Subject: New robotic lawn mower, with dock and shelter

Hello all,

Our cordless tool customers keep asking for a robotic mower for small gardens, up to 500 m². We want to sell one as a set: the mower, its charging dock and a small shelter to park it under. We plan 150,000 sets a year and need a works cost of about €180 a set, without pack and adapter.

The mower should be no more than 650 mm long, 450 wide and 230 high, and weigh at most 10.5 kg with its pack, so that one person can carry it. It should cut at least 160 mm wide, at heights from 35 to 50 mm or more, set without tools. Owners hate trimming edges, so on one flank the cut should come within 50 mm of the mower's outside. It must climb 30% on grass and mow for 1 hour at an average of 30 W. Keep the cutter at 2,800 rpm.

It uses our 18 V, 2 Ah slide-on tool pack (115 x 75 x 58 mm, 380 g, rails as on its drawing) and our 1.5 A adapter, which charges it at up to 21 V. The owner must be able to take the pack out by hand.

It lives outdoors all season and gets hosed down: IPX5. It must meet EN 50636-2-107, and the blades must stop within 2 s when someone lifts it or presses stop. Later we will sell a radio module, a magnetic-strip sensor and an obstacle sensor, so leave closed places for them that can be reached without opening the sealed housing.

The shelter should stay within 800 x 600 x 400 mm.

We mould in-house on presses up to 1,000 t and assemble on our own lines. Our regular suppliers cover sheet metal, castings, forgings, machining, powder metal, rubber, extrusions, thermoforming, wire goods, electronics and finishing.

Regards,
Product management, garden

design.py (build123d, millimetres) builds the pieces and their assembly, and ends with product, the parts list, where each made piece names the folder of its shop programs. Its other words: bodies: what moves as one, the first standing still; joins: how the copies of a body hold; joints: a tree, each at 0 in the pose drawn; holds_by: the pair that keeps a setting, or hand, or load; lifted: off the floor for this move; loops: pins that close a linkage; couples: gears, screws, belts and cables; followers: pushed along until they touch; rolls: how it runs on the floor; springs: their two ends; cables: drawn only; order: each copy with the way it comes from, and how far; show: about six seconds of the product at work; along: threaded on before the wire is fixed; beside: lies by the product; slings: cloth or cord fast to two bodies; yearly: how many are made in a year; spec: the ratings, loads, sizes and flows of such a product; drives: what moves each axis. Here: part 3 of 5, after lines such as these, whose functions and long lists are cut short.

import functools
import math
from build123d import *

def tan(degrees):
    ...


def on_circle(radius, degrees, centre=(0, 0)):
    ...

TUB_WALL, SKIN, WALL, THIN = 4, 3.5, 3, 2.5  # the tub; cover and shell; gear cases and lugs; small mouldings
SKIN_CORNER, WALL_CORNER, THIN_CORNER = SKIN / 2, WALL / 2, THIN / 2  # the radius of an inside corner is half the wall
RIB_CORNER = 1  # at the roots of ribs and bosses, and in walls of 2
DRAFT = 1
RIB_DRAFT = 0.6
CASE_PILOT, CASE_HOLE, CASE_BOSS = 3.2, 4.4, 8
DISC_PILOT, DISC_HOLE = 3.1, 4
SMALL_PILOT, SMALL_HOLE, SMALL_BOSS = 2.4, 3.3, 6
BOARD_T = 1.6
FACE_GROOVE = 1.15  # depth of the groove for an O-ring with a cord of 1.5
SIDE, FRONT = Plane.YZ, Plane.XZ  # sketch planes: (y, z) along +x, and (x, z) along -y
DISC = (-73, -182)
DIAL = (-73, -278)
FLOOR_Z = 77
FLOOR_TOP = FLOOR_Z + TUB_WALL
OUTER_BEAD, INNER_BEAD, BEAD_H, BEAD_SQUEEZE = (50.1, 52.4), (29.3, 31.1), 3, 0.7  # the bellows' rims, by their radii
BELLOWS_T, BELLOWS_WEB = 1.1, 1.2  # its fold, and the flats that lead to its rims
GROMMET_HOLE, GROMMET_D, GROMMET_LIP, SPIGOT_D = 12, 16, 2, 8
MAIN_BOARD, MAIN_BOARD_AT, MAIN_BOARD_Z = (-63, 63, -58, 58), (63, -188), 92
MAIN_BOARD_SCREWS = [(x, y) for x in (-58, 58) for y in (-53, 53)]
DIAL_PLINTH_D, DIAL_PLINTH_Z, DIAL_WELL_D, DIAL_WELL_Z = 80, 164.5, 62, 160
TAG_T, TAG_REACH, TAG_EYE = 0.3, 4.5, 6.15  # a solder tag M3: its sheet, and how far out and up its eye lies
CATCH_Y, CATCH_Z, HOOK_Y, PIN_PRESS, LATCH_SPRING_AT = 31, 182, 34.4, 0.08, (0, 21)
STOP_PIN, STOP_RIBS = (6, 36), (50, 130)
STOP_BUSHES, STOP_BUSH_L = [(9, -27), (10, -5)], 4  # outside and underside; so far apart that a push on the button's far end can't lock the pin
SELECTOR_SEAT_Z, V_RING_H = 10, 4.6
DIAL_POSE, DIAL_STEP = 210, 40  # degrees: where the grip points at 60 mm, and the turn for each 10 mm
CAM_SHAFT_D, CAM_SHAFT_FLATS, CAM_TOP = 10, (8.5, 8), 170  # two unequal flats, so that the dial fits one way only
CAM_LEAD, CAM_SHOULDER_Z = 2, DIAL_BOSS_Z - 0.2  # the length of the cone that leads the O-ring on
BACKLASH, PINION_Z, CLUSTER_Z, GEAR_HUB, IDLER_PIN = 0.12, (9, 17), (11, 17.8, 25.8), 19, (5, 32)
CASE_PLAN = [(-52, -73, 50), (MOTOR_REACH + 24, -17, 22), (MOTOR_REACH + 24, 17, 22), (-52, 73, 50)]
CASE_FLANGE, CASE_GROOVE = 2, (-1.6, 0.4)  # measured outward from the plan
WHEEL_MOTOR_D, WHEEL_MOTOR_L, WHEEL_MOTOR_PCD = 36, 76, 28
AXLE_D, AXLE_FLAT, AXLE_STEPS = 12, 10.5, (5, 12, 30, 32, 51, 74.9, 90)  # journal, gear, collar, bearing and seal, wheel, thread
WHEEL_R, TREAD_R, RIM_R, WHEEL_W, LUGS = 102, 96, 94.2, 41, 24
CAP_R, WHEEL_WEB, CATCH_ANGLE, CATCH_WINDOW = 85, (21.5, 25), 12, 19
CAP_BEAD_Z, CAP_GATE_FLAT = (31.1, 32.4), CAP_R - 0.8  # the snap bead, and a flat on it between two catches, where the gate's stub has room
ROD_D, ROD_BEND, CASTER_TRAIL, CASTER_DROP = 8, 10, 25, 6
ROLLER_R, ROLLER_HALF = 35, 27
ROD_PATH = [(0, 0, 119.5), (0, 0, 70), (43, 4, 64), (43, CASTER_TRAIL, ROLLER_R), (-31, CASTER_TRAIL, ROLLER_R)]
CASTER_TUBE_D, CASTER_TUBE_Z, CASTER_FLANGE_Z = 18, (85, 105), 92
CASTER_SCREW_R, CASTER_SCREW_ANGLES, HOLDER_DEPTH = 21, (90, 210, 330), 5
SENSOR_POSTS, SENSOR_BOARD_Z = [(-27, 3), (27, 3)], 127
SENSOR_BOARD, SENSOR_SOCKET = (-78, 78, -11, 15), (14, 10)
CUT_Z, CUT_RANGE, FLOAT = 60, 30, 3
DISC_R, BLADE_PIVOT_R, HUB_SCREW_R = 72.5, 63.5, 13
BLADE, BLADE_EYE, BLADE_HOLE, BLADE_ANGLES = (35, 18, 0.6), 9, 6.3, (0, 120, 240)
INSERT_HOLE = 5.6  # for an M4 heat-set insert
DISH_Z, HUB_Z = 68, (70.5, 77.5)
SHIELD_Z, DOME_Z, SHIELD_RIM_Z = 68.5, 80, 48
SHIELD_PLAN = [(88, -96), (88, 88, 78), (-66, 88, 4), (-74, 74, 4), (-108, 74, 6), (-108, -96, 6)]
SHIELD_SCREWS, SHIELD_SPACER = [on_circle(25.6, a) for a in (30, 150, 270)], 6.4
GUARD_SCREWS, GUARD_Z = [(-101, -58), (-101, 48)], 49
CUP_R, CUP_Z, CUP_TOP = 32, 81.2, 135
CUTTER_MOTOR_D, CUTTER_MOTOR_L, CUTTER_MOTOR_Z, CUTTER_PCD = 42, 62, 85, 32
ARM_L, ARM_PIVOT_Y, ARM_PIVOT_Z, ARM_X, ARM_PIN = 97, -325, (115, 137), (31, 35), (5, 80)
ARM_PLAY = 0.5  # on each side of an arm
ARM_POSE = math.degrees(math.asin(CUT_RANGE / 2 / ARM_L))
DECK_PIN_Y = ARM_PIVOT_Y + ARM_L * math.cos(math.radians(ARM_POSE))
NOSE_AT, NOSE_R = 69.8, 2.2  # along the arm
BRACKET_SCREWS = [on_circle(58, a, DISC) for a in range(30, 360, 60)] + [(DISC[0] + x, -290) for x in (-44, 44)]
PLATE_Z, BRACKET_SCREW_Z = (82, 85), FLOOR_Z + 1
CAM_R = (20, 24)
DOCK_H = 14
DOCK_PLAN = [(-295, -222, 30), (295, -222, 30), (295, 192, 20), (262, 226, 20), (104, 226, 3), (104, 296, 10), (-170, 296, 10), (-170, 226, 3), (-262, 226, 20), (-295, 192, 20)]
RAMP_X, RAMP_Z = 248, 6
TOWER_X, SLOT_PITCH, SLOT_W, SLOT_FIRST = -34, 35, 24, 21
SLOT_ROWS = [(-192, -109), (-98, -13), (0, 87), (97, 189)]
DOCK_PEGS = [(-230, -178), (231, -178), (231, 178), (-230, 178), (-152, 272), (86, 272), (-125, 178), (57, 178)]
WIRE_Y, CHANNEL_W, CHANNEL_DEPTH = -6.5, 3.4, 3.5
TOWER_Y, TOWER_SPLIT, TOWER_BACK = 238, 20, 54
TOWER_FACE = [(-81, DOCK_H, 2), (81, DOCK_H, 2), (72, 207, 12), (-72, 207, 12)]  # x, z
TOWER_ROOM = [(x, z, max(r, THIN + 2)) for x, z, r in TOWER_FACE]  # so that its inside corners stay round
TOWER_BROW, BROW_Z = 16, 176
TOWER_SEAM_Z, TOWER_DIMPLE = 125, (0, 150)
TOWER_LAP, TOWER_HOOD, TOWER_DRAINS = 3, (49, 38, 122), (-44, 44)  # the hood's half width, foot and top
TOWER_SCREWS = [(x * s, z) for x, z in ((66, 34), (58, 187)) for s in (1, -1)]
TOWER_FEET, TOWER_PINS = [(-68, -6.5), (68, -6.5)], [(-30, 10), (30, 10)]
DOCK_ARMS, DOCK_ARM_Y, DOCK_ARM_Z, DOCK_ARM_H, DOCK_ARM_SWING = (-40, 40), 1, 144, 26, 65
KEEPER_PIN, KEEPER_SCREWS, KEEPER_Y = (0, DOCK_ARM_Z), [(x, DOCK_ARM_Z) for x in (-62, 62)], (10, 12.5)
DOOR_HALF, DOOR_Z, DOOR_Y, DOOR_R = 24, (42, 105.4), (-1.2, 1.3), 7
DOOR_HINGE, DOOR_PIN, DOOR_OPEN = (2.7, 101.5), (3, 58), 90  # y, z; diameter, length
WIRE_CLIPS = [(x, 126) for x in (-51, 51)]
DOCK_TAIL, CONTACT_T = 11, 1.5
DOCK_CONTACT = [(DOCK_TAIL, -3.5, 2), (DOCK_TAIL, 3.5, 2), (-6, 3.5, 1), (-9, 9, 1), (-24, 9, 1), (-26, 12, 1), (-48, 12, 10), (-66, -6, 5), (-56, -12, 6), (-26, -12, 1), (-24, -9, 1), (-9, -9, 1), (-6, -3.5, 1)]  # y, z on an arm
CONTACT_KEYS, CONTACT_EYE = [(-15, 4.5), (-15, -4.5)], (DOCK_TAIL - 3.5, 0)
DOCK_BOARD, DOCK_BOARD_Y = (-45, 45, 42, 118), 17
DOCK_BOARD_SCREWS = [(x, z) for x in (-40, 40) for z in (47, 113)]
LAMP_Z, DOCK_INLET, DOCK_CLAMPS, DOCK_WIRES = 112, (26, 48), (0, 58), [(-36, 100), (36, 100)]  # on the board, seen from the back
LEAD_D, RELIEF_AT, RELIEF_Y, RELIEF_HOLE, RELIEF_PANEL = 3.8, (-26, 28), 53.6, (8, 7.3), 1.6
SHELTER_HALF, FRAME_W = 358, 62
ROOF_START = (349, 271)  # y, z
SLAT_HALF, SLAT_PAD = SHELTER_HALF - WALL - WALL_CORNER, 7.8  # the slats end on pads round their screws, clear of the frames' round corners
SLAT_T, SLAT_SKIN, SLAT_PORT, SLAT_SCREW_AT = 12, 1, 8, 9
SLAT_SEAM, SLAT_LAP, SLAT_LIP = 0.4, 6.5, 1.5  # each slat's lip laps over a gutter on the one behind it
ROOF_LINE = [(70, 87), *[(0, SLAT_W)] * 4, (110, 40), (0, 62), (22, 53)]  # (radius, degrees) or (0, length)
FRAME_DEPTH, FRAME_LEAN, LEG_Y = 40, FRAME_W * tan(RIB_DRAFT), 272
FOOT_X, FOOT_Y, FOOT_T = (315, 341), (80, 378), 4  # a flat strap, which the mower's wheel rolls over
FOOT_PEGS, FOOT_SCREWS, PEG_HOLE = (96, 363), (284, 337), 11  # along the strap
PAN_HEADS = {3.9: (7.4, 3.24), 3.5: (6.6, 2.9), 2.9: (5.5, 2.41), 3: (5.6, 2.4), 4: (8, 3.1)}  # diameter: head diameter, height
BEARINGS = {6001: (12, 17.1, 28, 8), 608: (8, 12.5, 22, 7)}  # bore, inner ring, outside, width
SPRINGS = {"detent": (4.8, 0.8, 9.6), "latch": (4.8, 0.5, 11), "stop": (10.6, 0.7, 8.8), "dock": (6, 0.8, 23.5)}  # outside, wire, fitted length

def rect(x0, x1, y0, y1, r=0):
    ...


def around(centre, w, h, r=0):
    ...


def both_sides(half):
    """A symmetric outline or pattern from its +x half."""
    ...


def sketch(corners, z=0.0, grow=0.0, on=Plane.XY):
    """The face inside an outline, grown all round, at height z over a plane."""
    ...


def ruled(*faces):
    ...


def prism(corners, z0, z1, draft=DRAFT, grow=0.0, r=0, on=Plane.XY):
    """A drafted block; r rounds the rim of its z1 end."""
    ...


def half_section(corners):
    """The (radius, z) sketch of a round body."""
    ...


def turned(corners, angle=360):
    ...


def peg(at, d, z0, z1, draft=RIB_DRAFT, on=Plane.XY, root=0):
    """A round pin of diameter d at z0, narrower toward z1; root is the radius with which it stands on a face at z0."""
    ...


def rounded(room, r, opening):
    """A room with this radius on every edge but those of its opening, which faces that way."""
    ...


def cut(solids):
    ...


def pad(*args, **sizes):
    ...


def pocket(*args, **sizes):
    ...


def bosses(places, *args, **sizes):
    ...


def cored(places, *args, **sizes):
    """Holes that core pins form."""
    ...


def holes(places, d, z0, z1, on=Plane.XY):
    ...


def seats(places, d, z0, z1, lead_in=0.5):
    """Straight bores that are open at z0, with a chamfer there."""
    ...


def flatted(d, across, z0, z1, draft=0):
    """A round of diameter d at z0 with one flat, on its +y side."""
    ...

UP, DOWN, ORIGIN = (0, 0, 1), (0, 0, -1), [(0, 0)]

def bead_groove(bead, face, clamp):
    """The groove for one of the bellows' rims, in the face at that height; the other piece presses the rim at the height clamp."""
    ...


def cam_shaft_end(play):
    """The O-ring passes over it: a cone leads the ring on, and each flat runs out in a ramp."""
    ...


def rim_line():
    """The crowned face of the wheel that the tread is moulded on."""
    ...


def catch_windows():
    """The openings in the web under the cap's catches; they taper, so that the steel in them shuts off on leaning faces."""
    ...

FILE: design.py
def make_drive_wheel():
    """z runs outward from its inner face."""
    web, top = WHEEL_WEB
    bore = RIM_R - 4
    with BuildPart() as wheel:
        revolve(half_section([(0, 1), (9.5, 1), (9.8, web), (CAP_R + 3, web), (CAP_R + 3.2, WHEEL_W - 3.5), (bore - 0.4, WHEEL_W - 3.5), (bore, 0), *rim_line(), (0, WHEEL_W)]), Axis.Z)
        add([Rot(Z=15 + 30 * k) * prism(rect(8.5, RIM_R - 2, -WALL / 2, WALL / 2), WHEEL_W - 3, 3, RIB_DRAFT) for k in range(12)])
        cored(ORIGIN, 2 * CAP_R + 1.2, WHEEL_W, top)
        add([Rot(Z=60 * k - CATCH_ANGLE / 2) * turned([(CAP_R + 1, 32.5), (CAP_R - 0.2, 32.5), (CAP_R - 0.2, 33), (CAP_R + 1, 37)], CATCH_ANGLE) for k in range(6)])  # the cap's catches
        cut(catch_windows())
        cut(flatted(AXLE_D + 0.1, AXLE_FLAT + 0.1, 0, top + 1))
    return wheel.part


def make_wheel_tread():
    """Two staggered rows of blocks."""
    mid, step = WHEEL_W / 2, 360 / LUGS
    lug = [(TREAD_R - 1, -7), (WHEEL_R, -4), (WHEEL_R, 4), (TREAD_R - 1, 7)]
    low_lug = [(TREAD_R - 1, -6.6), (WHEEL_R - 0.6, -3.8), (WHEEL_R - 0.6, 3.8), (TREAD_R - 1, 6.6)]
    with BuildPart() as tread:
        revolve(half_section([*rim_line(), (TREAD_R - 0.4, WHEEL_W), (TREAD_R, mid), (TREAD_R - 0.4, 0)]), Axis.Z)
        add([Rot(Z=step * (k + shift)) * ruled(sketch(lug, mid), sketch(low_lug, z)) for k in range(LUGS) for shift, z in ((0, WHEEL_W), (0.5, 0))])
    return tread.part


def cap_body(wall):
    """The wheel cap's outside (wall 0), or the room that lies so far inside it."""
    dent = [(46, -9, 3), (69, -21, 3), (69, 21, 3), (46, 9, 3)]
    skirt = [(CAP_R - wall, WHEEL_WEB[1] - 1)] if wall else [(CAP_R - 0.4, WHEEL_WEB[1]), (CAP_R - 0.3, 29)]
    bead = [] if wall else [*[(CAP_R + 0.4, z) for z in CAP_BEAD_Z], (CAP_R - 0.35, CAP_BEAD_Z[1])]
    with BuildPart() as body:
        revolve(half_section([(0, skirt[0][1]), *skirt, *bead, (CAP_R - 0.5 - wall, WHEEL_W - wall), (74, WHEEL_W - wall), (43, 43 - wall), (41, 44.5 - wall), (0, 45 - wall)]), Axis.Z)
        cut([Rot(Z=60 * k) * prism(dent, 46, 35 - wall, 12, 1.5 + wall) for k in range(6)])
    return body.part


def make_wheel_cap():
    with BuildPart() as cap:
        add(cap_body(0))
        cut(cap_body(THIN))
        cut([prism(rect(-20, 20, CAP_GATE_FLAT, CAP_R + 2), CAP_BEAD_Z[0], z, -DRAFT) for z in (WHEEL_WEB[1], WHEEL_W)])
    return cap.part


def make_caster_rod():
    with BuildPart() as rod:
        with BuildLine() as path:
            FilletPolyline(*ROD_PATH, radius=ROD_BEND)
        with BuildSketch(Plane.XY.offset(ROD_PATH[0][2])):
            Circle(ROD_D / 2)
        sweep(path=path.line)
    return rod.part


def make_caster_roller_half():
    """Two of these are welded rim to rim, on z = 0."""
    seat = ROLLER_HALF - 7
    with BuildPart() as half:
        with BuildSketch(FRONT):
            with BuildLine():
                ThreePointArc((ROLLER_R, 0), (33.4, 12), (29, 23))
                ThreePointArc((29, 23), (26.6, 25.9), (23, ROLLER_HALF))
                Polyline((23, ROLLER_HALF), (11.5, ROLLER_HALF), (11.02, ROLLER_HALF - 0.5), (10.96, seat), (9, seat), (9, seat - 2.5), (13.4, seat - 2.5), (13.6, ROLLER_HALF - 2.5), (23, ROLLER_HALF - 2.5), (26.6, 22))
                ThreePointArc((26.6, 22), (30.8, 11.5), (ROLLER_R - 2.8, 0))
                Line((ROLLER_R - 2.8, 0), (ROLLER_R, 0))
            make_face()
        revolve(axis=Axis.Z)  # its bore is the seat of a 608 bearing
        bosses([(20, 0), (-20, 0)], 7, ROLLER_HALF - 2, 0)
        bosses([(20, 0)], 3, 0, -3, 1)
        cored([(-20, 0)], 3.1, 0, 3.5, 1)
        cored([(20, 0), (-20, 0)], 4, ROLLER_HALF, 5.5)
    return half.part


def make_caster_housing():
    low, high = CASTER_TUBE_Z
    screws = [on_circle(CASTER_SCREW_R, a) for a in CASTER_SCREW_ANGLES]
    with BuildPart() as housing:
        extrude(sketch([(-33, -17, 7), (33, -17, 7), (33, 11, 7), (0, 30, 9), (-33, 11, 7)], CASTER_FLANGE_Z), WALL)
        bosses(ORIGIN, CASTER_TUBE_D, CASTER_FLANGE_Z, low)
        bosses(ORIGIN, CASTER_TUBE_D, CASTER_FLANGE_Z + WALL, high, root=WALL_CORNER)
        bosses(SENSOR_POSTS, 7.6, CASTER_FLANGE_Z + WALL, SENSOR_BOARD_Z, root=RIB_CORNER)
        cored(ORIGIN, 11, high, low)
        cut([peg((0, 0), 12.03, z, z + depth) for z, depth in ((low, 6.2), (high, -6.2))])  # seats of two 8 x 12 bushes
        cored(SENSOR_POSTS, 4.2, CASTER_FLANGE_Z, SENSOR_BOARD_Z - 11)
        cored(SENSOR_POSTS, SMALL_PILOT, SENSOR_BOARD_Z, SENSOR_BOARD_Z - 9)
        holes(screws, CASE_HOLE, CASTER_FLANGE_Z, CASTER_FLANGE_Z + WALL)
    return housing.part


def make_magnet_holder():
    """Glued on the caster's stem, it drops with it when the nose is lifted."""
    with BuildPart() as holder:
        revolve(half_section([(4.08, 0.4), (4.4, 0), (7, 0), (6.8, 5.5), (5.6, 6.5), (5.5, 9.5), (3.08, 9.5), (3.08, 6.5), (0, 6.5), (0, HOLDER_DEPTH), (4.08, HOLDER_DEPTH)]), Axis.Z)
    return holder.part


def make_sensor_board():
    with BuildPart() as board:
        extrude(sketch(rect(*SENSOR_BOARD, 3)), BOARD_T)
        holes(SENSOR_POSTS, 3.2, 0, BOARD_T)
    return board.part


def make_main_board():
    with BuildPart() as board:
        extrude(sketch(rect(*MAIN_BOARD, 3)), BOARD_T)
        holes(MAIN_BOARD_SCREWS, 3.2, 0, BOARD_T)
    return board.part


def make_deck_bracket():
    """Its ribbed ring clamps the bellows' rim; it carries the arms and the cam."""
    x, (low, high) = DISC[0], PLATE_Z
    inner, top = ARM_X[1] + ARM_PLAY - (ARM_PIVOT_Z[0] - 5 - high) * tan(RIB_DRAFT), ARM_PIVOT_Z[1] + 6
    cheek = [(ARM_PIVOT_Y - 11, low), (-296, low), (ARM_PIVOT_Y + 6, top, 5), (ARM_PIVOT_Y - 10, top, 1)]
    plate = rect(x - 40, x + 40, ARM_PIVOT_Y - 11, DISC[1] - 20, 3)
    rib = [(51.5, high - 1), (58, high - 1), (58, high), (56, high, WALL_CORNER), (55.9, high + 5), (53.5, high + 5), (53.4, high, WALL_CORNER), (51.5, high)]
    with BuildPart() as bracket:
        pad(rect(x - inner - 4.4, x + inner + 4.4, -350, -280), low, top + 1, RIB_DRAFT)
        add(prism(cheek, -200, 0, 0, on=SIDE), mode=Mode.INTERSECT)
        cut(rounded(prism(rect(x - inner, x + inner, ARM_PIVOT_Y - 7.5, -270), high, top + 2, -RIB_DRAFT), WALL_CORNER, UP))
        extrude(sketch(plate, low), high - low)
        bosses([DISC], 112, low, high, 0)
        add(Pos(*DISC) * turned(rib) & prism(plate, low, high + 6, 0) + peg(DISC, 112, low, high + 6, 0))
        bosses(BRACKET_SCREWS, 12, low, high, 0)
        bosses(BRACKET_SCREWS, CASE_BOSS, low, FLOOR_TOP, 0)
        bosses(BRACKET_SCREWS, CASE_BOSS, high, 93.5, root=RIB_CORNER)
        bosses([DIAL], 7.7, high, high + 12)
        add([Pos(*DIAL) * Rot(Z=a) * prism(rect(25, 30, y0, y1), high, high + 3, 0) for a, y0, y1 in ((60, 2, 5), (60 - 3 * DIAL_STEP, -5, -2))])  # the dial's end stops
        holes([DISC], 95, low - 1, high + 1)
        holes([DISC], 2 * OUTER_BEAD[0] - 0.8, low - 1, low + 0.4)  # it presses the bellows' rim only
        cored([DIAL], 4, low, high + 10)
        cored(BRACKET_SCREWS, CASE_PILOT, FLOOR_TOP, 91.8)
        holes([(ARM_PIVOT_Y, z) for z in ARM_PIVOT_Z], ARM_PIN[0] - PIN_PRESS, -200, 0, SIDE)
    return bracket.part


def make_deck_arm():
    """One of two parallel frames; it pivots about x and reaches along +y."""
    inner, outer = ARM_X
    with BuildPart() as arm:
        for a in (inner, -outer):
            with BuildSketch(SIDE.offset(a)):
                with Locations((ARM_L / 2, 0)):
                    SlotCenterToCenter(ARM_L, 10)
            extrude(amount=outer - inner)
        add([prism(rect(-inner, inner, a, b), -1.5, 1.5, 0) for a, b in ((8, 21), (78, 87))])
        add([prism(rect(-inner - 1, inner + 1, 82, 85), 0, z, 2) for z in (4.5, -4.5)])
        add([prism(rect(-inner - 1, inner + 1, a, a + 2.4), 0, 4.8, 2) for a in (8, 18.6)])
        nose = [(NOSE_AT - 1, 0), (74, 0), (82, -4.5), (83, -4.5), (83, 4.5), (NOSE_AT + 2, 4.5), (NOSE_AT - 1, 2)]
        add([prism(rect(-1.5, 1.5, 60, 90), 0, z) & prism(nose, -2, 2, 0, on=SIDE) for z in (5, -5)])
        with Locations((0, NOSE_AT, 0)):
            Sphere(NOSE_R, rotation=(0, 90, 0))
        holes([(0, 0), (ARM_L, 0)], ARM_PIN[0] + 0.15, -40, 40, SIDE)
    return arm.part


def make_height_cam():
    """A tube with a helical rim, on which the lower arm's nose rests; drawn as at 60 mm."""
    inner, outer = CAM_R
    foot = PLATE_Z[1]
    rise = 2 * NOSE_AT * math.sin(math.radians(ARM_POSE)) / (3 * DIAL_STEP)  # mm a degree
    nose_r = ARM_PIVOT_Y + NOSE_AT * math.cos(math.radians(ARM_POSE)) - DIAL[1]
    slope = math.atan(rise / math.radians(nose_r))
    crest = ARM_PIVOT_Z[0] + NOSE_AT * math.sin(math.radians(ARM_POSE)) - NOSE_R / math.cos(slope)
    angles = range(75, 90 + 3 * DIAL_STEP + 21, 5)
    rims = [Edge.make_spline([(*on_circle(r, a), crest - rise * (a - 90)) for a in angles]) for r in (inner - 2, outer + 2)]
    ramp = Solid.extrude(Face.make_surface_from_curves(*rims), (0, 0, -50))
    with BuildPart() as cam:
        revolve(half_section([(inner - 2, foot + 1), (outer, foot + 1), (outer - 0.45, 130), (inner + 0.45, 130), (inner, foot + 3.5, WALL_CORNER), (inner - 2, foot + 3.5)]), Axis.Z)
        add(ramp, mode=Mode.INTERSECT)
        add(prism([(0, 0), *[on_circle(40, a) for a in (80, 130, 180, 225)]], foot, 130, RIB_DRAFT), mode=Mode.INTERSECT)
        revolve(half_section([(4, foot), (8, foot), (8, foot + 0.5), (outer + 0.3, foot + 0.5), (outer + 0.2, foot + 3.5), (7, foot + 3.5, WALL_CORNER), (6.3, CAM_SHOULDER_Z), (0, CAM_SHOULDER_Z),
                              (0, CAM_SHOULDER_Z - THIN), (3.3, CAM_SHOULDER_Z - THIN, WALL_CORNER)]), Axis.Z)
        bosses(ORIGIN, CAM_SHAFT_D, DIAL_WELL_Z, CAM_SHOULDER_Z, -RIB_DRAFT)
        add(Rot(Z=DIAL_POSE) * cam_shaft_end(0))
        add(Rot(Z=60) * prism(rect(outer - 1, 29.5, -2, 2), foot + 0.5, foot + 3.5, 0))
        cored(ORIGIN, SMALL_PILOT, CAM_TOP, DIAL_WELL_Z - 4)
    return cam.part


def cutter_screws():
    return [on_circle(CUTTER_PCD / 2, a) for a in (0, 90, 180, 270)]


def deck_pins():
    """y and z of the two pins that carry the deck, y from the disc's axis."""
    return [(DECK_PIN_Y - DISC[1], z + CUT_RANGE / 2) for z in ARM_PIVOT_Z]


def make_motor_cup():
    (y, low), (_, high) = deck_pins()
    lug = [(-8, CUP_TOP - 14), (y - 5, low - 6, 5), (y - 5.6, CUP_TOP), (y - 5.2, high + 5, 4.8), (y + 7, high + 5, 4), (-8, CUP_TOP + 2)]
    with BuildPart() as cup:
        revolve(half_section([(0, CUP_Z), (CUP_R - 0.6, CUP_Z, 0.5), (CUP_R, CUP_TOP), (0, CUP_TOP)]), Axis.Z)
        for a in (ARM_X[0] - ARM_PLAY - 4, ARM_PLAY - ARM_X[0]):
            plate = prism(rect(a, a + 4, -70, 0), CUP_TOP, 165, RIB_DRAFT) + prism(rect(a, a + 4, -70, 0), CUP_TOP, 110, RIB_DRAFT)
            add(plate & prism(lug, -40, 40, 0, on=SIDE))
        cut(rounded(peg((0, 0), 2 * (CUP_R - 2.4), 170, CUTTER_MOTOR_Z), WALL_CORNER, UP))
        bosses(SHIELD_SCREWS, CASE_BOSS - 0.4, CUTTER_MOTOR_Z, 93)
        cored(SHIELD_SCREWS, CASE_PILOT, CUP_Z, 91)
        seats(ORIGIN, 22.1, CUTTER_MOTOR_Z, CUP_Z)
        holes(cutter_screws(), 3.4, CUP_Z, CUTTER_MOTOR_Z)
        cut(turned(rect(18.4, 20.4, CUTTER_MOTOR_Z - FACE_GROOVE, CUTTER_MOTOR_Z)))  # groove of an O-ring 37 x 1.5
        holes(deck_pins(), ARM_PIN[0] - 0.04, -40, 40, SIDE)
    return cup.part


def bead(radii, clamp):
    """The section of a rim of the bellows, drawn as it is moulded."""
    return rect(*radii, clamp + BEAD_SQUEEZE - BEAD_H, clamp + BEAD_SQUEEZE, 0.6)


def make_bellows():
    """One deep, thin fold between the tub's floor and the motor cup: in rubber of 40 Shore A it rolls under half of the deck's weight."""
    t, web, inner, outer = BELLOWS_T, BELLOWS_WEB, INNER_BEAD[1] - 1, OUTER_BEAD[0] + 1
    with BuildPart() as bellows:
        revolve(half_section([(inner, DOME_Z), (39 + t, DOME_Z, 0.8 + t), (39.4 + t, 107.2 - t, 3.3 - t), (46.2 - t, 107.2 - t, 3.3 - t), (46.6 - t, FLOOR_TOP, 0.4 + t), (outer, FLOOR_TOP),
                              (outer, FLOOR_TOP + web), (46.6, FLOOR_TOP + web, 0.4), (46.2, 107.2, 3.3), (39.4, 107.2, 3.3), (39, DOME_Z + web, 0.8), (inner, DOME_Z + web)]), Axis.Z)
        revolve(half_section(bead(INNER_BEAD, CUP_Z)), Axis.Z)
        revolve(half_section(bead(OUTER_BEAD, PLATE_Z[0])), Axis.Z)
    return bellows.part


def shield_rims(section):
    """The sloping rim along the shield's inner side and round its tail, from a (distance, z) section."""
    x, y, r = SHIELD_PLAN[1]
    bend = Pos(x - r, y - r) * turned([(r + d, *rest) for d, *rest in section], 55)
    return [bend, prism([(x + d, *rest) for d, *rest in section], r - y, 88, 0, on=FRONT)]


def make_disc_shield():
    top = SHIELD_Z + WALL
    x, y, r = SHIELD_PLAN[1]
    rim = [(-2, top), (1, top), (26, SHIELD_RIM_Z + WALL, WALL), (32, SHIELD_RIM_Z + WALL), (32, SHIELD_RIM_Z), (25, SHIELD_RIM_Z, 2 * WALL), (0, SHIELD_Z, WALL), (-2, SHIELD_Z)]
    front = [(-94, top), (-97, top), (-107, 62), (-107, 60.5), (-105, 60.5), (-96, SHIELD_Z, WALL), (-94, SHIELD_Z)]
    with BuildPart() as shield:
        extrude(sketch(SHIELD_PLAN, SHIELD_Z), WALL, dir=UP)
        add(shield_rims(rim))
        pad(front, -100, x, 0, on=SIDE)
        revolve(half_section([(0, top - 1), (47, top - 1), (47, top), (45, top, WALL), (35, DOME_Z), (0, DOME_Z)]), Axis.Z)
        revolve(half_section([(0, SHIELD_Z), (44.2, SHIELD_Z), (34.2, DOME_Z - WALL, WALL), (21, DOME_Z - WALL), (21, DOME_Z), (0, DOME_Z)]), Axis.Z, mode=Mode.SUBTRACT)
        cut(bead_groove(INNER_BEAD, DOME_Z, CUP_Z))
        bosses(SHIELD_SCREWS, SHIELD_SPACER, DOME_Z, CUP_Z)  # they set the squeeze of the bellows
        bosses(GUARD_SCREWS, CASE_BOSS, SHIELD_Z, GUARD_Z + THIN, root=WALL_CORNER)
        bosses([(70, 0), (-30, -80)], 4, top, FLOOR_Z - FLOAT, 5)  # they end the float
        cored(GUARD_SCREWS, CASE_PILOT, GUARD_Z + THIN, SHIELD_Z)
        holes(SHIELD_SCREWS, CASE_HOLE, DOME_Z - 4, CUP_Z + 1)
        holes([(x + 29, v) for v in range(-74, 10, 20)] + [on_circle(r + 29, a, (x - r, y - r)) for a in range(9, 55, 10)], 2.5, SHIELD_RIM_Z - 1, SHIELD_RIM_Z + 4)
    return shield.part


def make_side_guard():
    """A slotted plate under the blades' outer side, with three bars that end in prongs."""
    bars = (-74, -91, -108)
    with BuildPart() as guard:
        plan = [rect(-111, -71, -84, 72, 4), *[[(x - 3, -82), (x - 1.2, -108), (x + 1.2, -108), (x + 3, -82)] for x in bars]]
        add([prism(outline, GUARD_Z, GUARD_Z + THIN, 0) for outline in plan])
        keel = [(-106, GUARD_Z), (-86, GUARD_Z - 8, 6), (68, GUARD_Z - 8, 4), (71, GUARD_Z)]
        section = both_sides([(2.3, GUARD_Z + 1), (2.3, GUARD_Z), (1.1, GUARD_Z, RIB_CORNER), (1.1 - 9 * tan(DRAFT), GUARD_Z - 9)])
        keels = [Pos(x) * prism(section, -75, 110, 0, on=FRONT) & prism(keel, -120, -60, 0, on=SIDE) for x in bars]
        add(Part(keels) & Part() + [prism(outline, GUARD_Z, GUARD_Z - 9, 0) for outline in plan])
        face, top = GUARD_Z + THIN, SHIELD_Z - 1
        wall = [(-112, face - 1), (-107, face - 1), (-107, face), (-108.6, face, THIN_CORNER), (-108.6 - (top - face) * tan(DRAFT), top), (-112, top)]
        add(prism(wall, -61, 71, 0, on=FRONT) & prism(rect(-111, -100, -70, 60), face, top))
        cut([prism(rect(x - 3.5, x + 3.5, a, b, 3), GUARD_Z - 1, GUARD_Z + 4, 0) for x, a, b in ((-82.5, -70, -8), (-82.5, 10, 62), (-99.5, -48, -8), (-99.5, 4, 38))])
        holes(GUARD_SCREWS, CASE_HOLE, GUARD_Z - 1, GUARD_Z + 4)
    return guard.part


def hub_screws():
    return [on_circle(HUB_SCREW_R, a) for a in (60, 180, 300)]


def blade_pivots():
    return [on_circle(BLADE_PIVOT_R, a) for a in BLADE_ANGLES]


def make_disc_hub():
    low, high = HUB_Z
    with BuildPart() as hub:
        revolve(half_section([(0, DISH_Z - 1.5), (5.9, DISH_Z - 1.5), (6, low), (17.5, low), (17.3, high), (7.6, high), (7.5, CUTTER_MOTOR_Z - 3), (0, CUTTER_MOTOR_Z - 3)]), Axis.Z)
        cut(flatted(8.02, 7.02, low - 1, CUTTER_MOTOR_Z, -RIB_DRAFT))  # for an 8 mm motor shaft with a flat
        holes(ORIGIN, 4.5, DISH_Z - 2, low)
        cored(hub_screws(), DISC_PILOT, low, high, 1.5)
    return hub.part

def make_cutting_disc():
    ring = CUT_Z + BLADE[2] + 0.9
    with BuildPart() as disc:
        revolve(half_section([(6.1, DISH_Z), (24, DISH_Z, 6), (45, ring, 6), (DISC_R, ring), (DISC_R - 0.2, ring + 5), (DISC_R - 2.2, ring + 5), (DISC_R - 2.3, ring + THIN),
                              (45.4, ring + THIN, 4), (24.4, DISH_Z + THIN, 8), (6.1, DISH_Z + THIN)]), Axis.Z)
        cut(turned(rect(DISC_R - 2.6, DISC_R - 1.8, ring - 1, ring + 0.4)))
        add([Rot(Z=a + side * 17) * Pos(BLADE_PIVOT_R + 1) * Rot(Z=side * 45) * prism(around((0, 0), 11, 1.6), ring, ring - 0.5, 0) for a in BLADE_ANGLES for side in (1, -1)])
        bosses(blade_pivots(), 11, ring, ring + 5.6)
        bosses(blade_pivots(), 11, ring, ring - 0.6, 0)
        holes(blade_pivots(), INSERT_HOLE, CUT_Z, ring + 6)
        holes([on_circle(HUB_SCREW_R, a) for a in BLADE_ANGLES], 2.5, DISH_Z - 1, DISH_Z + 4)
        holes(hub_screws(), DISC_HOLE, DISH_Z - 1, DISH_Z + 4)
    return disc.part


def make_blade():
    """It swings about the origin and points to +x; both long edges are ground."""
    length, width, t = BLADE
    with BuildPart() as blade:
        extrude(sketch(rect(-BLADE_EYE, length - BLADE_EYE, -width / 2, width / 2, 0.5)), t)
        cut([prism([(s * width / 2, 0), (s * (width / 2 - 2 * t / tan(20)), 2 * t), (s * width, 2 * t), (s * width, 0)], -20, 40, 0, on=SIDE) for s in (1, -1)])
        holes(ORIGIN, BLADE_HOLE, -1, 2)
    return blade.part


def dock_slots():
    """The plate's openings; those where the drive wheels stop are split by finer bars."""
    slots = []
    for side, count in ((-1, 7), (1, 9)):
        for k in range(count):
            x = TOWER_X + side * (SLOT_FIRST + SLOT_PITCH * k)
            for row, (y0, y1) in enumerate(SLOT_ROWS):
                outer = row in (0, 3)
                if outer and k == count - 1:
                    continue
                for px, py in DOCK_PEGS:
                    if abs(px - x) < 5 and y0 < py < y1:
                        y0, y1 = (py + 16, y1) if row == 0 else (y0, py - 16)
                slots.append((x, y0, y1, outer and side > 0 and k >= 4))
    return slots


def dock_body(wall):
    """The plate's outside (wall 0), or the room under it."""
    top, low = DOCK_H - wall, -bool(wall)
    ramps = both_sides([(300, low), (300, RAMP_Z - 0.8 - wall), (RAMP_X, top)])
    edges = [(-225, low), (300, low), (300, top), (-207, top), (-225, top - 5)]
    return prism(DOCK_PLAN, low, DOCK_H + 1, 2, -wall) & prism(ramps, -320, 320, 0, on=FRONT) & prism(edges, -320, 320, 0, on=SIDE)


def dock_channels(grow):
    """The grooves for the boundary wire: along the plate, and two across it to the tower."""
    half = CHANNEL_W / 2 + grow
    floor = DOCK_H - CHANNEL_DEPTH - grow
    runs = [rect(-268, 268, WIRE_Y - half, WIRE_Y + half), *[rect(TOWER_X + s * 2.9 - half, TOWER_X + s * 2.9 + half, WIRE_Y, TOWER_Y + 8) for s in (1, -1)]]
    return [prism(run, floor, DOCK_H + 1, -DRAFT) for run in runs]


def under_tower(places):
    return [(TOWER_X + x, TOWER_Y + y) for x, y in places]


def make_dock_plate():
    slots = [rect(x - SLOT_W / 2, x + SLOT_W / 2, y0, y1, 3.5) for x, y0, y1, _ in dock_slots()]
    ramp_z = lambda x: DOCK_H - (abs(x) - RAMP_X) * (DOCK_H - RAMP_Z + 0.8) / (300 - RAMP_X)
    studs = [(s * (256 + 10 * i), y + 6 * (i % 2)) for s in (1, -1) for i in range(3) for y in (*range(-192, -104, 12), *range(98, 180, 12))]
    studs += [(s * 286, y) for s in (1, -1) for y in range(-180, 180, 12)]
    with BuildPart() as room:
        add(dock_body(THIN))
        cut([prism(slot, DOCK_H, -2, grow=2.2) for slot in slots])
        cut(dock_channels(2))
        cut([peg(at, 28, DOCK_H, 4.5, DRAFT) for at in DOCK_PEGS] + [peg(at, 16, 5, -2) for at in DOCK_PEGS])
    with BuildPart() as plate:
        add(dock_body(0))
        cut(room.part)
        cut([prism(slot, DOCK_H, -1) for slot in slots])
        fine = [(x, y0, y1) for x, y0, y1, split in dock_slots() if split]
        add([prism(rect(x - 2, x + 2, y0 - 1, y1 + 1), 0, DOCK_H) for x, y0, y1 in fine])
        add([prism(around((x, (y0 + y1) / 2), SLOT_W + 2, 4), 0, DOCK_H) for x, y0, y1 in fine if y1 - y0 > 75])
        cut(dock_channels(0))
        cut([peg(at, 23, DOCK_H, 7, 3) for at in DOCK_PEGS] + [peg(at, PEG_HOLE, 8, -1) for at in DOCK_PEGS])
        add([peg(at, 3.4, ramp_z(at[0]) - 0.5, ramp_z(at[0]) + 1.2, 25) for at in studs])
        cut([prism(around((TOWER_X + s * (38 + SLOT_PITCH * k), 215), 1.2, 44), DOCK_H + 1, DOCK_H - 0.5, 0) for s in (1, -1) for k in range(3)])
        holes(under_tower(TOWER_FEET), CASE_HOLE, DOCK_H - 4, DOCK_H + 1)
        seats(under_tower(TOWER_PINS), 4, DOCK_H, DOCK_H - 4)
    return plate.part


def tower_body(wall):
    """The tower's front half (wall 0), or the room that lies so far inside it."""
    past = TOWER_SPLIT + bool(wall)
    with BuildPart() as body:
        pad(TOWER_ROOM if wall else TOWER_FACE, -past, TOWER_BROW - wall, grow=-wall, on=FRONT)
        cut(prism([(-30, 0), (wall, 0), (wall, BROW_Z - 4 + wall, THIN_CORNER + wall), (-TOWER_BROW, BROW_Z + wall), (-30, BROW_Z + wall)], -100, 100, 0, on=SIDE))
        cut(prism([(-30, 187 - 1.4 * wall), (-5, 212 - 1.4 * wall), (-30, 230)], -100, 100, 0, on=SIDE))
    return body.part


def tower_foot(at, wall=0.0):
    """A foot's outside (wall 0), or the room that lies so far inside it."""
    x = at[0]
    plan = [(x - 14, 1), (x - 8, -14, 3), (x + 8, -14, 3), (x + 11.5, 1)] if x > 0 else [(x - 11.5, 1), (x - 8, -14, 3), (x + 8, -14, 3), (x + 14, 1)]
    slope = [(2, DOCK_H - 1), (-15, DOCK_H - 1), (-15, DOCK_H + 10 - 1.3 * wall), (2, DOCK_H + 24 - 1.3 * wall)]
    return prism(plan, DOCK_H + 0.1 - bool(wall), DOCK_H + 30, RIB_DRAFT, -wall) & prism(slope, -100, 100, 0, on=SIDE)


def foot_hollows():
    return [rounded(tower_foot(at, 2), 0.8, DOWN) - peg(at, CASE_BOSS - 0.6, DOCK_H - 1, DOCK_H + 30, -RIB_DRAFT) for at in TOWER_FEET]


def door_outline():
    low, high = DOOR_Z
    return both_sides([(DOOR_HALF, low, DOOR_R), (DOOR_HALF, high)])


def make_clamp_door():
    """Hangs over the boundary wire's clamps, and falls shut on its ledge."""
    (front, back), (low, high), (y, z) = DOOR_Y, DOOR_Z, DOOR_HINGE
    section = [(front, low - 1), (back, low - 1), (back, z - 1.6), (y, z - DOOR_PIN[0] / 2), (y, high), (front, high, 3.8)]
    with BuildPart() as door:
        pad(section, -30, 30, 0, on=SIDE)
        add(prism(door_outline(), -y, 2, on=FRONT), mode=Mode.INTERSECT)
        bosses([DOOR_HINGE], DOOR_PIN[0], -DOOR_PIN[1] / 2, DOOR_PIN[1] / 2, 0, SIDE)
        pad(around((0, low + 2), 16, 2), -front, 2 - front, 3, on=FRONT)
    return door.part


def make_tower_body():
    half = DOCK_ARM_H / 2
    with BuildPart() as tower:
        add(tower_body(0))
        pocket(around((0, TOWER_SEAM_Z), 160, 0.8), 1, -0.4, 5, on=FRONT)
        add([prism(around((x, DOCK_ARM_Z + s * (half + 4.3)), 13, 8, 2), -1, 3.6, 3, on=FRONT) for x in DOCK_ARMS for s in (1, -1)])
        pad(TOWER_FACE, -TOWER_SPLIT, -TOWER_SPLIT - TOWER_LAP, grow=-1.35, on=FRONT)  # the back laps over this lip
        cut(rounded(tower_body(THIN), THIN_CORNER, (0, 1, 0)))
        pocket(TOWER_FACE, -TOWER_SPLIT - TOWER_LAP - 1, -TOWER_SPLIT, grow=-THIN + 0.06, on=FRONT)
        cored([TOWER_DIMPLE], 6, 1, -0.6, 10, FRONT)
        add([tower_foot(at) for at in TOWER_FEET])
        cut(foot_hollows())
        cored(TOWER_FEET, CASE_PILOT, DOCK_H, DOCK_H + 13)
        bosses(TOWER_PINS, 4.06, DOCK_H + 1, DOCK_H - THIN, 0)
        add([peg(at, CASE_BOSS, -TOWER_SPLIT, TOWER_BROW, -RIB_DRAFT, FRONT) & tower_body(1) for at in TOWER_SCREWS])
        fillet(tower.edges(Select.NEW), RIB_CORNER)
        bosses(TOWER_SCREWS, CASE_BOSS, -TOWER_SPLIT, -TOWER_SPLIT - 2, 0, FRONT)
        cut([peg(at, CASE_PILOT, -TOWER_SPLIT - 2, 11 if at[1] > BROW_Z else -THIN, on=FRONT) for at in TOWER_SCREWS])
        bosses(DOCK_BOARD_SCREWS, SMALL_BOSS, -THIN, -DOCK_BOARD_Y, on=FRONT, root=RIB_CORNER)
        cored(DOCK_BOARD_SCREWS, SMALL_PILOT, -DOCK_BOARD_Y, -2, on=FRONT)
        bosses([KEEPER_PIN], CASE_BOSS, -THIN, -KEEPER_Y[0], on=FRONT, root=RIB_CORNER)
        bosses(KEEPER_SCREWS, SMALL_BOSS + 0.2, -THIN, -KEEPER_Y[0], on=FRONT, root=RIB_CORNER)
        cored([KEEPER_PIN], 4, -KEEPER_Y[0], -THIN, on=FRONT)
        cored(KEEPER_SCREWS, SMALL_PILOT, -KEEPER_Y[0], -2, on=FRONT)
        # the door's recess and window, and the slots of its pins
        add([prism(around((s * (DOOR_HALF + 3.6), DOOR_HINGE[1]), 7, 7), -1, -4.4, on=FRONT) for s in (1, -1)])
        pocket(door_outline(), -DOOR_Y[1], 1, -DRAFT, 0.3, on=FRONT)
        pocket(around((0, DOOR_Z[0]), 12, 5, 1.5), -DOOR_Y[1], 1, -DRAFT, on=FRONT)
        pocket(rect(-DOOR_HALF - 0.3, DOOR_HALF + 0.3, DOOR_Z[0] + DOOR_R, DOOR_Z[1] + 0.3), -DOOR_Y[1], -5, -DRAFT, on=FRONT)
        pocket(around((0, DOOR_HINGE[1]), DOOR_PIN[1] + 0.8, DOOR_PIN[0] + 0.3), DOOR_PIN[0] / 2 + 0.1 - DOOR_HINGE[0], -5, 0, on=FRONT)
        for x in DOCK_ARMS:
            pocket(around((x, DOCK_ARM_Z), 15.2, DOCK_ARM_H + 0.6), 5, -5, 0, on=FRONT)
            pocket(around((x, DOCK_ARM_Z), 4.7, DOCK_ARM_H + 12.6), 2.3 - DOCK_ARM_Y, -5, 0, on=FRONT)
        holes([(0, LAMP_Z)], 5.2, 2, -5, FRONT)
        pocket(rect(-6, 6, DOCK_H + 5, DOCK_H + 17, 3), 2, -5, 0, on=FRONT)  # the boundary wire goes in here
    return tower.part


def tower_back(wall, ahead=1):
    """The tower's back half (wall 0), or the room that lies so far inside it and reaches so far ahead of the seam."""
    slope = [(-5, 0), (TOWER_BACK + 1 - wall, 0), (TOWER_BACK - 12 - wall, 170, 30), (TOWER_SPLIT + 8 - wall, 214), (-5, 214)]
    return prism(TOWER_ROOM if wall else TOWER_FACE, ahead * bool(wall) - TOWER_SPLIT, -TOWER_BACK - 2, grow=-wall, on=FRONT) & prism(slope, -100, 100, 0, on=SIDE)


def make_tower_back():
    wells = lambda d, y: [peg(at, d, -y, -TOWER_BACK - 3, -DRAFT, FRONT) for at in TOWER_SCREWS]
    with BuildPart() as back:
        add(tower_back(0) - rounded(tower_back(THIN), THIN_CORNER, (0, -1, 0)))
        pocket(TOWER_FACE, 1 - TOWER_SPLIT, -TOWER_SPLIT - TOWER_LAP - 0.3, grow=-1.15, on=FRONT)
        # a hood over the board and down its sides, and drains at the floor
        half, foot, top = TOWER_HOOD
        hood = both_sides([(half + 0.7, foot), (half + 0.7, top - 2, 3.4), (0, top)])
        lining = both_sides([(half - 0.7, foot - 2), (half - 0.7, top - 3.3, 2), (0, top - 1.4)])
        add((prism(hood, 3 - DOCK_BOARD_Y, -TOWER_BACK, -RIB_DRAFT, on=FRONT) - prism(lining, 4 - DOCK_BOARD_Y, -TOWER_BACK - 1, RIB_DRAFT, on=FRONT)) & tower_back(1, TOWER_SPLIT))
        fillet(back.edges(Select.NEW), RIB_CORNER)
        cut([prism(around((x, DOCK_H + THIN + 1.8), 6, 2.4), -TOWER_BACK + 5, -TOWER_BACK - 2, 0, on=FRONT) for x in TOWER_DRAINS])
        add([well & tower_back(1) & tower_back(0) for well in wells(12.6, TOWER_SPLIT)])
        fillet(back.edges(Select.NEW), RIB_CORNER)
        cut(wells(8.4, TOWER_SPLIT + 2 + THIN))
        holes(TOWER_SCREWS, CASE_BOSS - 0.06, 1 - TOWER_SPLIT, -TOWER_SPLIT - 2, FRONT)
        holes(TOWER_SCREWS, CASE_HOLE, 1 - TOWER_SPLIT, -TOWER_SPLIT - 6, FRONT)
        bosses([RELIEF_AT], 17, 3 - RELIEF_Y, -RELIEF_Y, on=FRONT)
        cored([RELIEF_AT], 12.5, 5 - RELIEF_Y, RELIEF_PANEL - RELIEF_Y, on=FRONT)
        cut(peg(RELIEF_AT, RELIEF_HOLE[0], -TOWER_SPLIT, -TOWER_BACK - 3, 0, FRONT) & prism(around(RELIEF_AT, 20, RELIEF_HOLE[1]), 0, -60, 0, on=FRONT))  # for a strain relief bushing 8 x 7.3
    return back.part


def make_arm_keeper():
    """Closes the pivot slots of the arms and the door, anchors the arms' springs, and clips their wires."""
    half, face, (front, back) = DOCK_ARM_H / 2, DOCK_ARM_Y + 2.4, KEEPER_Y
    legs = [s * (DOOR_HALF + 3) for s in (1, -1)]
    with BuildPart() as keeper:
        pad(around((0, DOCK_ARM_Z), 136, 42, 4), -front, -back, 0, on=FRONT)
        add([prism(rect(x - 3, x + 3, DOOR_HINGE[1] - 3, DOCK_ARM_Z), -front, -back, 0, on=FRONT) for x in legs])
        add([prism(around((x, DOOR_HINGE[1]), 2.6, 5), -front, -4.5, on=FRONT) for x in legs])
        add([prism(around((x, DOCK_ARM_Z + s * (half + 3.4)), 9, 3), -front, -face, on=FRONT) for x in DOCK_ARMS for s in (1, -1)])
        add([prism(around((x + s * 1.8, z), 1.6, 4), -front, 4.5 - front, on=FRONT) for x, z in WIRE_CLIPS for s in (1, -1)])
        add([prism(around((x, DOCK_ARM_Z), 30, 20, 4), -front, -38, 2, on=FRONT) for x in DOCK_ARMS])
        cut([prism(around((x, DOCK_ARM_Z), 25, 15, 2), -front, -35.5, 2, on=FRONT) for x in DOCK_ARMS])
        holes([(x + dx, DOCK_ARM_Z) for x in DOCK_ARMS for dx in (-2.8, 2.8)], 3, -34, -39, FRONT)
        bosses([KEEPER_PIN], 4.06, -front, -4, on=FRONT)
        holes(KEEPER_SCREWS, SMALL_HOLE, 1 - front, -back - 1, FRONT)
    return keeper.part


def make_dock_contact():
    with BuildPart() as contact:
        extrude(sketch(DOCK_CONTACT), CONTACT_T, dir=UP)
        holes(CONTACT_KEYS, 4, 0, CONTACT_T)
        holes([CONTACT_EYE], 2, 0, CONTACT_T)  # for the spring's hook
    return contact.part


def make_dock_arm():
    """Moulded round its contact, which points to -y; it swings about z."""
    half = DOCK_ARM_H / 2
    with BuildPart() as arm:
        extrude(sketch(rect(-22, 2.2, -half, half, 2), on=SIDE), 2.25, both=True)
        bosses(ORIGIN, 4.4, -half - 6, half + 6, 0)
        cut(SIDE.offset(-CONTACT_T / 2) * make_dock_contact())
    return arm.part


def make_dock_board():
    with BuildPart() as board:
        extrude(sketch(rect(*DOCK_BOARD, 3)), BOARD_T)
        holes(DOCK_BOARD_SCREWS, 3.2, 0, BOARD_T)
        holes([(x, LAMP_Z) for x in (-1.27, 1.27)], 0.9, 0, BOARD_T)
    return board.part


def roof_lengths():
    return [size * math.radians(r) if r else size for r, size in ROOF_LINE]


def roof_point(s, depth=0.0):
    """(y, z) of the point s along the roof's line and depth under it."""
    at, heading = ROOF_START, 90
    for k, ((r, _), length) in enumerate(zip(ROOF_LINE, roof_lengths())):
        run = min(s, length) if k < len(ROOF_LINE) - 1 else s
        if r:
            centre, turn = on_circle(r, heading + 90, at), math.degrees(run / r)
            at, heading = on_circle(r, heading - 90 + turn, centre), heading + turn
        else:
            at = on_circle(run, heading, at)
        if (s := s - run) <= 0:
            break
    return on_circle(depth, heading + 90, at)


def roof_edges(s0, s1, depth, x=0.0):
    """The roof's line from s0 to s1, depth under its top."""
    joints = [sum(roof_lengths()[:k]) for k in (1, 5, 6, 7)]
    marks = [s0, *[s for s in joints if s0 + 0.01 < s < s1 - 0.01], s1]
    edges = []
    for a, b in zip(marks, marks[1:]):
        p, m, q = (Vector(x, *roof_point(s, depth)) for s in (a, (a + b) / 2, b))
        edges.append(Edge.make_line(p, q) if (m - (p + q) / 2).length < 1e-4 else Edge.make_three_point_arc(p, m, q))
    return edges


def roof_outline(corners, x=0.0):
    """A closed line through (s, depth) corners; it runs along the roof or square to it."""
    edges = []
    for (a, depth), (b, following) in zip(corners, corners[1:] + corners[:1]):
        edges += roof_edges(min(a, b), max(a, b), depth, x) if a != b else [Edge.make_line((x, *roof_point(a, depth)), (x, *roof_point(a, following)))]
    return Wire(edges)


def roof_band(s0, s1, top, bottom, x=0.0):
    """The sketch of a strip that follows the roof."""
    return Face(roof_outline([(s0, top), (s1, top), (s1, bottom), (s0, bottom)], x))


def slat_spans():
    """Where each slat begins and ends along the roof: back, four flat ones, crest, nose."""
    marks = [sum(roof_lengths()[:k]) for k in (0, 1, 2, 3, 4, 5, 6, 8)]
    return [(a + (SLAT_SEAM / 2 if k else 3), b - (SLAT_SEAM / 2 if k < 6 else 3.4)) for k, (a, b) in enumerate(zip(marks, marks[1:]))]


def slat_port(k, shift=0.0):
    return roof_point(sum(slat_spans()[k]) / 2 + shift, WALL + SLAT_T / 2)


def slat_screws():
    return [slat_port(k, SLAT_SCREW_AT) for k in range(7)]


def slat_section(k):
    """A hollow profile with two chambers, and between them a port for the frames' pegs and one for their screws.
    Its rear edge has a lip with a drip, and its front edge a gutter, which leads what passes the seam to the frames."""
    s0, s1 = slat_spans()[k]
    mid, body = (s0 + s1) / 2, s0 + SLAT_LAP * bool(k)
    top, bottom, gutter = WALL, WALL + SLAT_T, s1 + SLAT_LAP - 1.2
    with BuildSketch(SIDE) as ports:
        with Locations(slat_port(k)):
            Circle(SLAT_PORT / 2)
        with Locations(slat_screws()[k]):
            Circle(CASE_PILOT / 2)
    chambers = [roof_band(a, b, top + SLAT_SKIN, bottom - SLAT_SKIN) for a, b in ((body + 1.6, mid - 6), (mid + SLAT_SCREW_AT + 4, s1 - 1.6))]
    rear = [(body, bottom), (body, top + SLAT_LIP), (s0 + SLAT_LIP, top + SLAT_LIP), (s0 + SLAT_LIP, top + 5), (s0, top + 5)] if k else [(s0, bottom)]
    front = [(s1, bottom - SLAT_LIP), (gutter - SLAT_LIP, bottom - SLAT_LIP), (gutter - SLAT_LIP, top + 3), (gutter, top + 3), (gutter, bottom)] if k < 6 else [(s1, bottom)]
    return Face(roof_outline([(s0, top), (s1, top), *front, *rear]), [face.outer_wire() for face in (*chambers, *ports.sketch.faces())])


def slat(k):
    with BuildPart() as length:
        extrude(slat_section(k), SLAT_HALF, both=True)
    return length.part


def make_back_slat():
    return slat(0)


def make_roof_slat():
    return slat(1)


def make_crest_slat():
    return slat(5)


def make_nose_slat():
    return slat(6)


def frame_sketch(inset, x):
    """The side view of an end frame: the roof's beam on one leg at the back."""
    end = sum(roof_lengths())
    nose, sole = roof_point(end, inset), FOOT_T + (inset + 1 if inset > 0 else 0)
    knee, crest = roof_point(roof_lengths()[0], FRAME_DEPTH), roof_point(sum(roof_lengths()[:5]) + 30, FRAME_DEPTH)
    corners = [nose, (nose[0] + 0.1, nose[1] - 6 + inset), (nose[0] + 20 - 1.3 * inset, nose[1] - 6 + inset), (crest[0], crest[1] + 1.1 * inset), (LEG_Y - 40, knee[1] + inset), (LEG_Y + inset, knee[1] - 45 + inset),
               (LEG_Y + inset, sole), (ROOF_START[0] - inset, sole), roof_point(0, inset)]
    lines = [Edge.make_line((x, *p), (x, *q)) for p, q in zip(corners, corners[1:])]
    return Face(Wire([*roof_edges(0, end, inset, x), *lines]))


def foot_screws():
    return [(sum(FOOT_X) / 2, y) for y in FOOT_SCREWS]


def foot_nut_z():
    """The sole's top, where the nuts lie in their channels."""
    return FOOT_T + WALL + 1 - FRAME_LEAN * (SHELTER_HALF - WALL - sum(FOOT_X) / 2) / (FRAME_W - WALL)


def make_shelter_foot():
    """It lies along y about x = 0, and is pegged to the lawn at toe and heel."""
    half = (FOOT_X[1] - FOOT_X[0]) / 2
    with BuildPart() as foot:
        extrude(sketch(rect(-half, half, *FOOT_Y, 3)), FOOT_T)
        holes([(0, y) for y in FOOT_PEGS], PEG_HOLE, 0, FOOT_T)
        with Locations(*[Plane(origin=(0, y, 0), z_dir=DOWN) for y in FOOT_SCREWS]):
            CounterSinkHole(2.25, 4.5, counter_sink_angle=90)
    return foot.part


def make_right_frame():
    inner, outer = SHELTER_HALF - FRAME_W, SHELTER_HALF
    with BuildPart() as frame:
        loft([frame_sketch(-FRAME_LEAN, inner), frame_sketch(0, outer)], ruled=True)
        fillet([e for e in frame.edges() if LEG_Y - 41 < e.center().Y < LEG_Y + 1 and inner + 1 < e.center().X < outer - 1 and e.center().Z > 200], WALL)  # the knee
        cut(rounded(ruled(frame_sketch(WALL - FRAME_LEAN, inner), frame_sketch(WALL, outer - WALL)), WALL_CORNER, (-1, 0, 0)))
        add([prism(rect(LEG_Y + 1.5, ROOF_START[0] - 1.5, z, z + 2.6), outer - 1, inner + 6, RIB_DRAFT, on=SIDE) for z in range(28, 260, 25)])
        fillet([e for e in frame.edges(Select.NEW) if e.center().X > inner + 7], THIN_CORNER)
        add(ruled(*[roof_band(4, sum(roof_lengths()[:7]), WALL + SLAT_T + 0.3 + d, WALL + SLAT_T + 2.6 - d, x) for x, d in ((outer - 1, 0), (outer - 25, 0.3))]))  # the ledge under the slats
        fillet(frame.edges(Select.NEW), THIN_CORNER)
        add([prism(around((y + s * 5, FOOT_T + 5), 2.8, 7), outer - 1, FOOT_X[0] + 6, 0.5, on=SIDE) for y in FOOT_SCREWS for s in (1, -1)])  # channels that keep the foot's nuts from turning
        holes(foot_screws(), 4.5, 0, FOOT_T + 5)
        ports = [slat_port(k) for k in range(7)]
        bosses(ports, SLAT_PORT + 0.09, outer - 1, SLAT_HALF - 10, 0, SIDE)
        bosses(ports, SLAT_PORT + 0.09, SLAT_HALF - 10, SLAT_HALF - 12, 15, SIDE)
        cored(ports, 4.4, SLAT_HALF - 12, outer - WALL, on=SIDE)
        bosses(slat_screws(), SLAT_PAD, outer - 1, SLAT_HALF, on=SIDE)
        holes(slat_screws(), CASE_HOLE, outer + 1, SLAT_HALF - 1, SIDE)
    return frame.part


def make_left_frame():
    with BuildPart() as frame:
        add(mirror(make_right_frame(), Plane.YZ, mode=Mode.PRIVATE))
    return frame.part


def spun(section):
    """A round part from its (radius, z) section."""
    with BuildPart() as part:
        revolve(half_section(section), Axis.Z)
    return part.part


def ring(bore, outside, z0, z1):
    return spun([(bore / 2, z0), (outside / 2, z0), (outside / 2, z1), (bore / 2, z1)])


def pan_screw(d, length, tapping=True):
    head, high = PAN_HEADS[d]
    tip = (0.1 * d, 0.8 * d) if tapping else (0.38 * d, 0.12 * d)
    with BuildPart() as screw:
        revolve(half_section([(0, -length), (tip[0], -length), (d / 2, tip[1] - length), (d / 2, 0), (head / 2, 0), (head / 2, 0.55 * high), (0.33 * head, high), (0, high)]), Axis.Z)
        cut([prism(around((0, 0), w, h), high, 0.5 * high, 0) for w, h in ((d, 0.2 * d), (0.2 * d, d))])
    return screw.part


def dowel(d, length):
    return spun([(0, 0), (0.4 * d, 0), (d / 2, 0.1 * d), (d / 2, length - 0.1 * d), (0.4 * d, length), (0, length)])


def inner_ring(size):
    bore, race, _, width = BEARINGS[size]
    return ring(bore, race, 0, width)


def outer_ring(size):
    _, race, outside, width = BEARINGS[size]
    shield, rim = race / 2 + 0.1, outside / 2 - 1.6
    return spun([(shield, 0.3), (rim, 0.3), (rim, 0), (outside / 2, 0), (outside / 2, width), (rim, width), (rim, width - 0.3), (shield, width - 0.3)])


def coil(name):
    outside, wire, length = SPRINGS[name]
    return ring(outside - 2 * wire, outside, 0, length)


def make_detent_spring():
    return coil("detent")


def make_latch_spring():
    return coil("latch")


def make_stop_spring():
    return coil("stop")


def make_dock_spring():
    return coil("dock")


def lock_nut(d, across, body, high):
    with BuildPart() as nut:
        with BuildSketch():
            RegularPolygon(across / 2, 6, major_radius=False)
        extrude(amount=body)
        revolve(half_section([(0, body), (0.47 * across, body), (0.47 * across, high - 0.1 * high), (0.4 * across, high), (0, high)]), Axis.Z)
        holes(ORIGIN, d, 0, high)
    return nut.part


def make_foot_screw():
    """Countersunk, M4 x 16; z = 0 is the top of its head."""
    with BuildPart() as screw:
        revolve(half_section([(0, -16), (1.6, -16), (2, -15.6), (2, -2.48), (4.48, 0), (0, 0)]), Axis.Z)
        with BuildSketch():
            RegularPolygon(1.25, 6, major_radius=False)
        extrude(amount=-1.7, mode=Mode.SUBTRACT)
    return screw.part


def make_solder_tag():
    """It bears on z = 0; its tail is bent up, and has an eye for the wire."""
    near, far, half = TAG_REACH - TAG_T / 2, TAG_REACH + TAG_T / 2, 1.5
    with BuildPart() as tag:
        bosses(ORIGIN, 5.5, 0, TAG_T, 0)
        pad([(0, 0), (far, 0), (far, TAG_EYE + half), (near, TAG_EYE + half), (near, TAG_T), (0, TAG_T)], -half, half, 0, on=FRONT)
        holes(ORIGIN, 3.2, -1, 1)
        holes([(0, TAG_EYE)], 1.4, near - 1, far + 1, SIDE)
    return tag.part


def make_wheel_motor_case():
    """Its mounting face is z = 0; the planetary head lies in front of the motor and its Hall board."""
    r = WHEEL_MOTOR_D / 2
    with BuildPart() as case:
        revolve(half_section([(3.05, 2), (11, 2), (11, 0), (r, 0), (r, -30), (r - 0.5, -30), (r - 0.5, 1 - WHEEL_MOTOR_L), (r - 1.5, -WHEEL_MOTOR_L), (0, -WHEEL_MOTOR_L), (0, -10.1), (3.05, -10.1)]), Axis.Z)
        holes([on_circle(WHEEL_MOTOR_PCD / 2, a) for a in (45, 135, 225, 315)], 3, 0, -7)
    return case.part


def make_wheel_motor_shaft():
    with BuildPart() as shaft:
        bosses(ORIGIN, 6, -10, PINION_Z[0], 0)
        add(flatted(6, 5.5, *PINION_Z))
    return shaft.part


def make_cutter_motor_case():
    """Its mounting face is z = 0, and looks down."""
    r = CUTTER_MOTOR_D / 2
    with BuildPart() as case:
        revolve(half_section([(4.05, -2), (11, -2), (11, 0), (r, 0), (r, CUTTER_MOTOR_L - 1), (r - 1, CUTTER_MOTOR_L), (0, CUTTER_MOTOR_L), (0, 40.1), (4.05, 40.1)]), Axis.Z)
        holes(cutter_screws(), 3, 0, 7)
    return case.part


def make_cutter_motor_shaft():
    end = HUB_Z[0] - 1 - CUTTER_MOTOR_Z
    with BuildPart() as shaft:
        bosses(ORIGIN, 8, 40, -2.5, 0)
        add(flatted(8, 7, -2.5, end))
        holes(ORIGIN, 4, end, end + 10)
    return shaft.part


def o_ring(bore, cord):
    with BuildPart() as seal:
        Torus((bore + cord) / 2, cord / 2)
    return seal.part


def make_case_o_ring():
    """As it lies in the gear case's groove."""
    line = sketch(CASE_PLAN, grow=sum(CASE_GROOVE) / 2).outer_wire()
    with BuildPart() as seal:
        with BuildSketch(Plane(origin=line @ 0, z_dir=line % 0)):
            Circle(0.75)
        sweep(path=line)
    return seal.part


def make_v_ring():
    """For a shaft of 9.5 to 11.5; its lip is drawn half a millimetre into the face on z = 0 that it presses."""
    return spun([(4.5, 1), (6.2, -0.5), (7.5, -0.5), (7.5, 0.6), (6, 2), (7.5, 2), (7, V_RING_H), (4.5, V_RING_H)])


def make_lip_seal():
    """12 x 22 x 7 with a dust lip; the air side is z = 0."""
    return spun([(10.6, 0), (11, 0.7), (11, 6.3), (10.6, 7), (9.6, 7), (9.6, 2), (8.1, 2), (7.8, 3), (8.8, 4.6), (8.5, 6.2), (7.6, 6.6), (6, 5), (7.4, 2), (7.5, 1.3), (6, 0.7), (6, 0.3), (7.5, 0)])


def make_flanged_bush():
    return spun([(4, -6), (5.6, -6), (6, -5.6), (6, 0), (8, 0), (8, 1.6), (7.6, 2), (4, 2)])


def stop_bush(outside):
    bore, r = STOP_PIN[0] / 2 + 0.02, outside / 2
    return spun([(bore, 0), (r - 0.3, 0), (r, 0.3), (r, STOP_BUSH_L), (bore + 0.3, STOP_BUSH_L), (bore, STOP_BUSH_L - 0.3)])


def push_on_washer(shaft, outside):
    """It bears on z = 0; its teeth stand closer than the shaft."""
    teeth, flat, rim = shaft / 2 - 0.15, shaft / 2 + 2, outside / 2
    return spun([(teeth, 0), (flat, 0), (rim, 0.8), (rim, 1.2), (flat, 0.4), (teeth, 1)])


def grommet_body(panel, barb):
    hole, rim, lip = GROMMET_HOLE / 2, GROMMET_D / 2, GROMMET_LIP
    return spun([(0, lip), (rim, lip, 0.8), (rim, 0, 0.8), (hole, 0), (hole, -panel), (hole + barb, -panel, 0.4), (hole + barb, -panel - lip, 0.8), (0, -panel - lip)])


def make_shell_grommet():
    with BuildPart() as grommet:
        add(grommet_body(WALL, 2))
        holes(ORIGIN, SPIGOT_D, -8, 4)
    return grommet.part
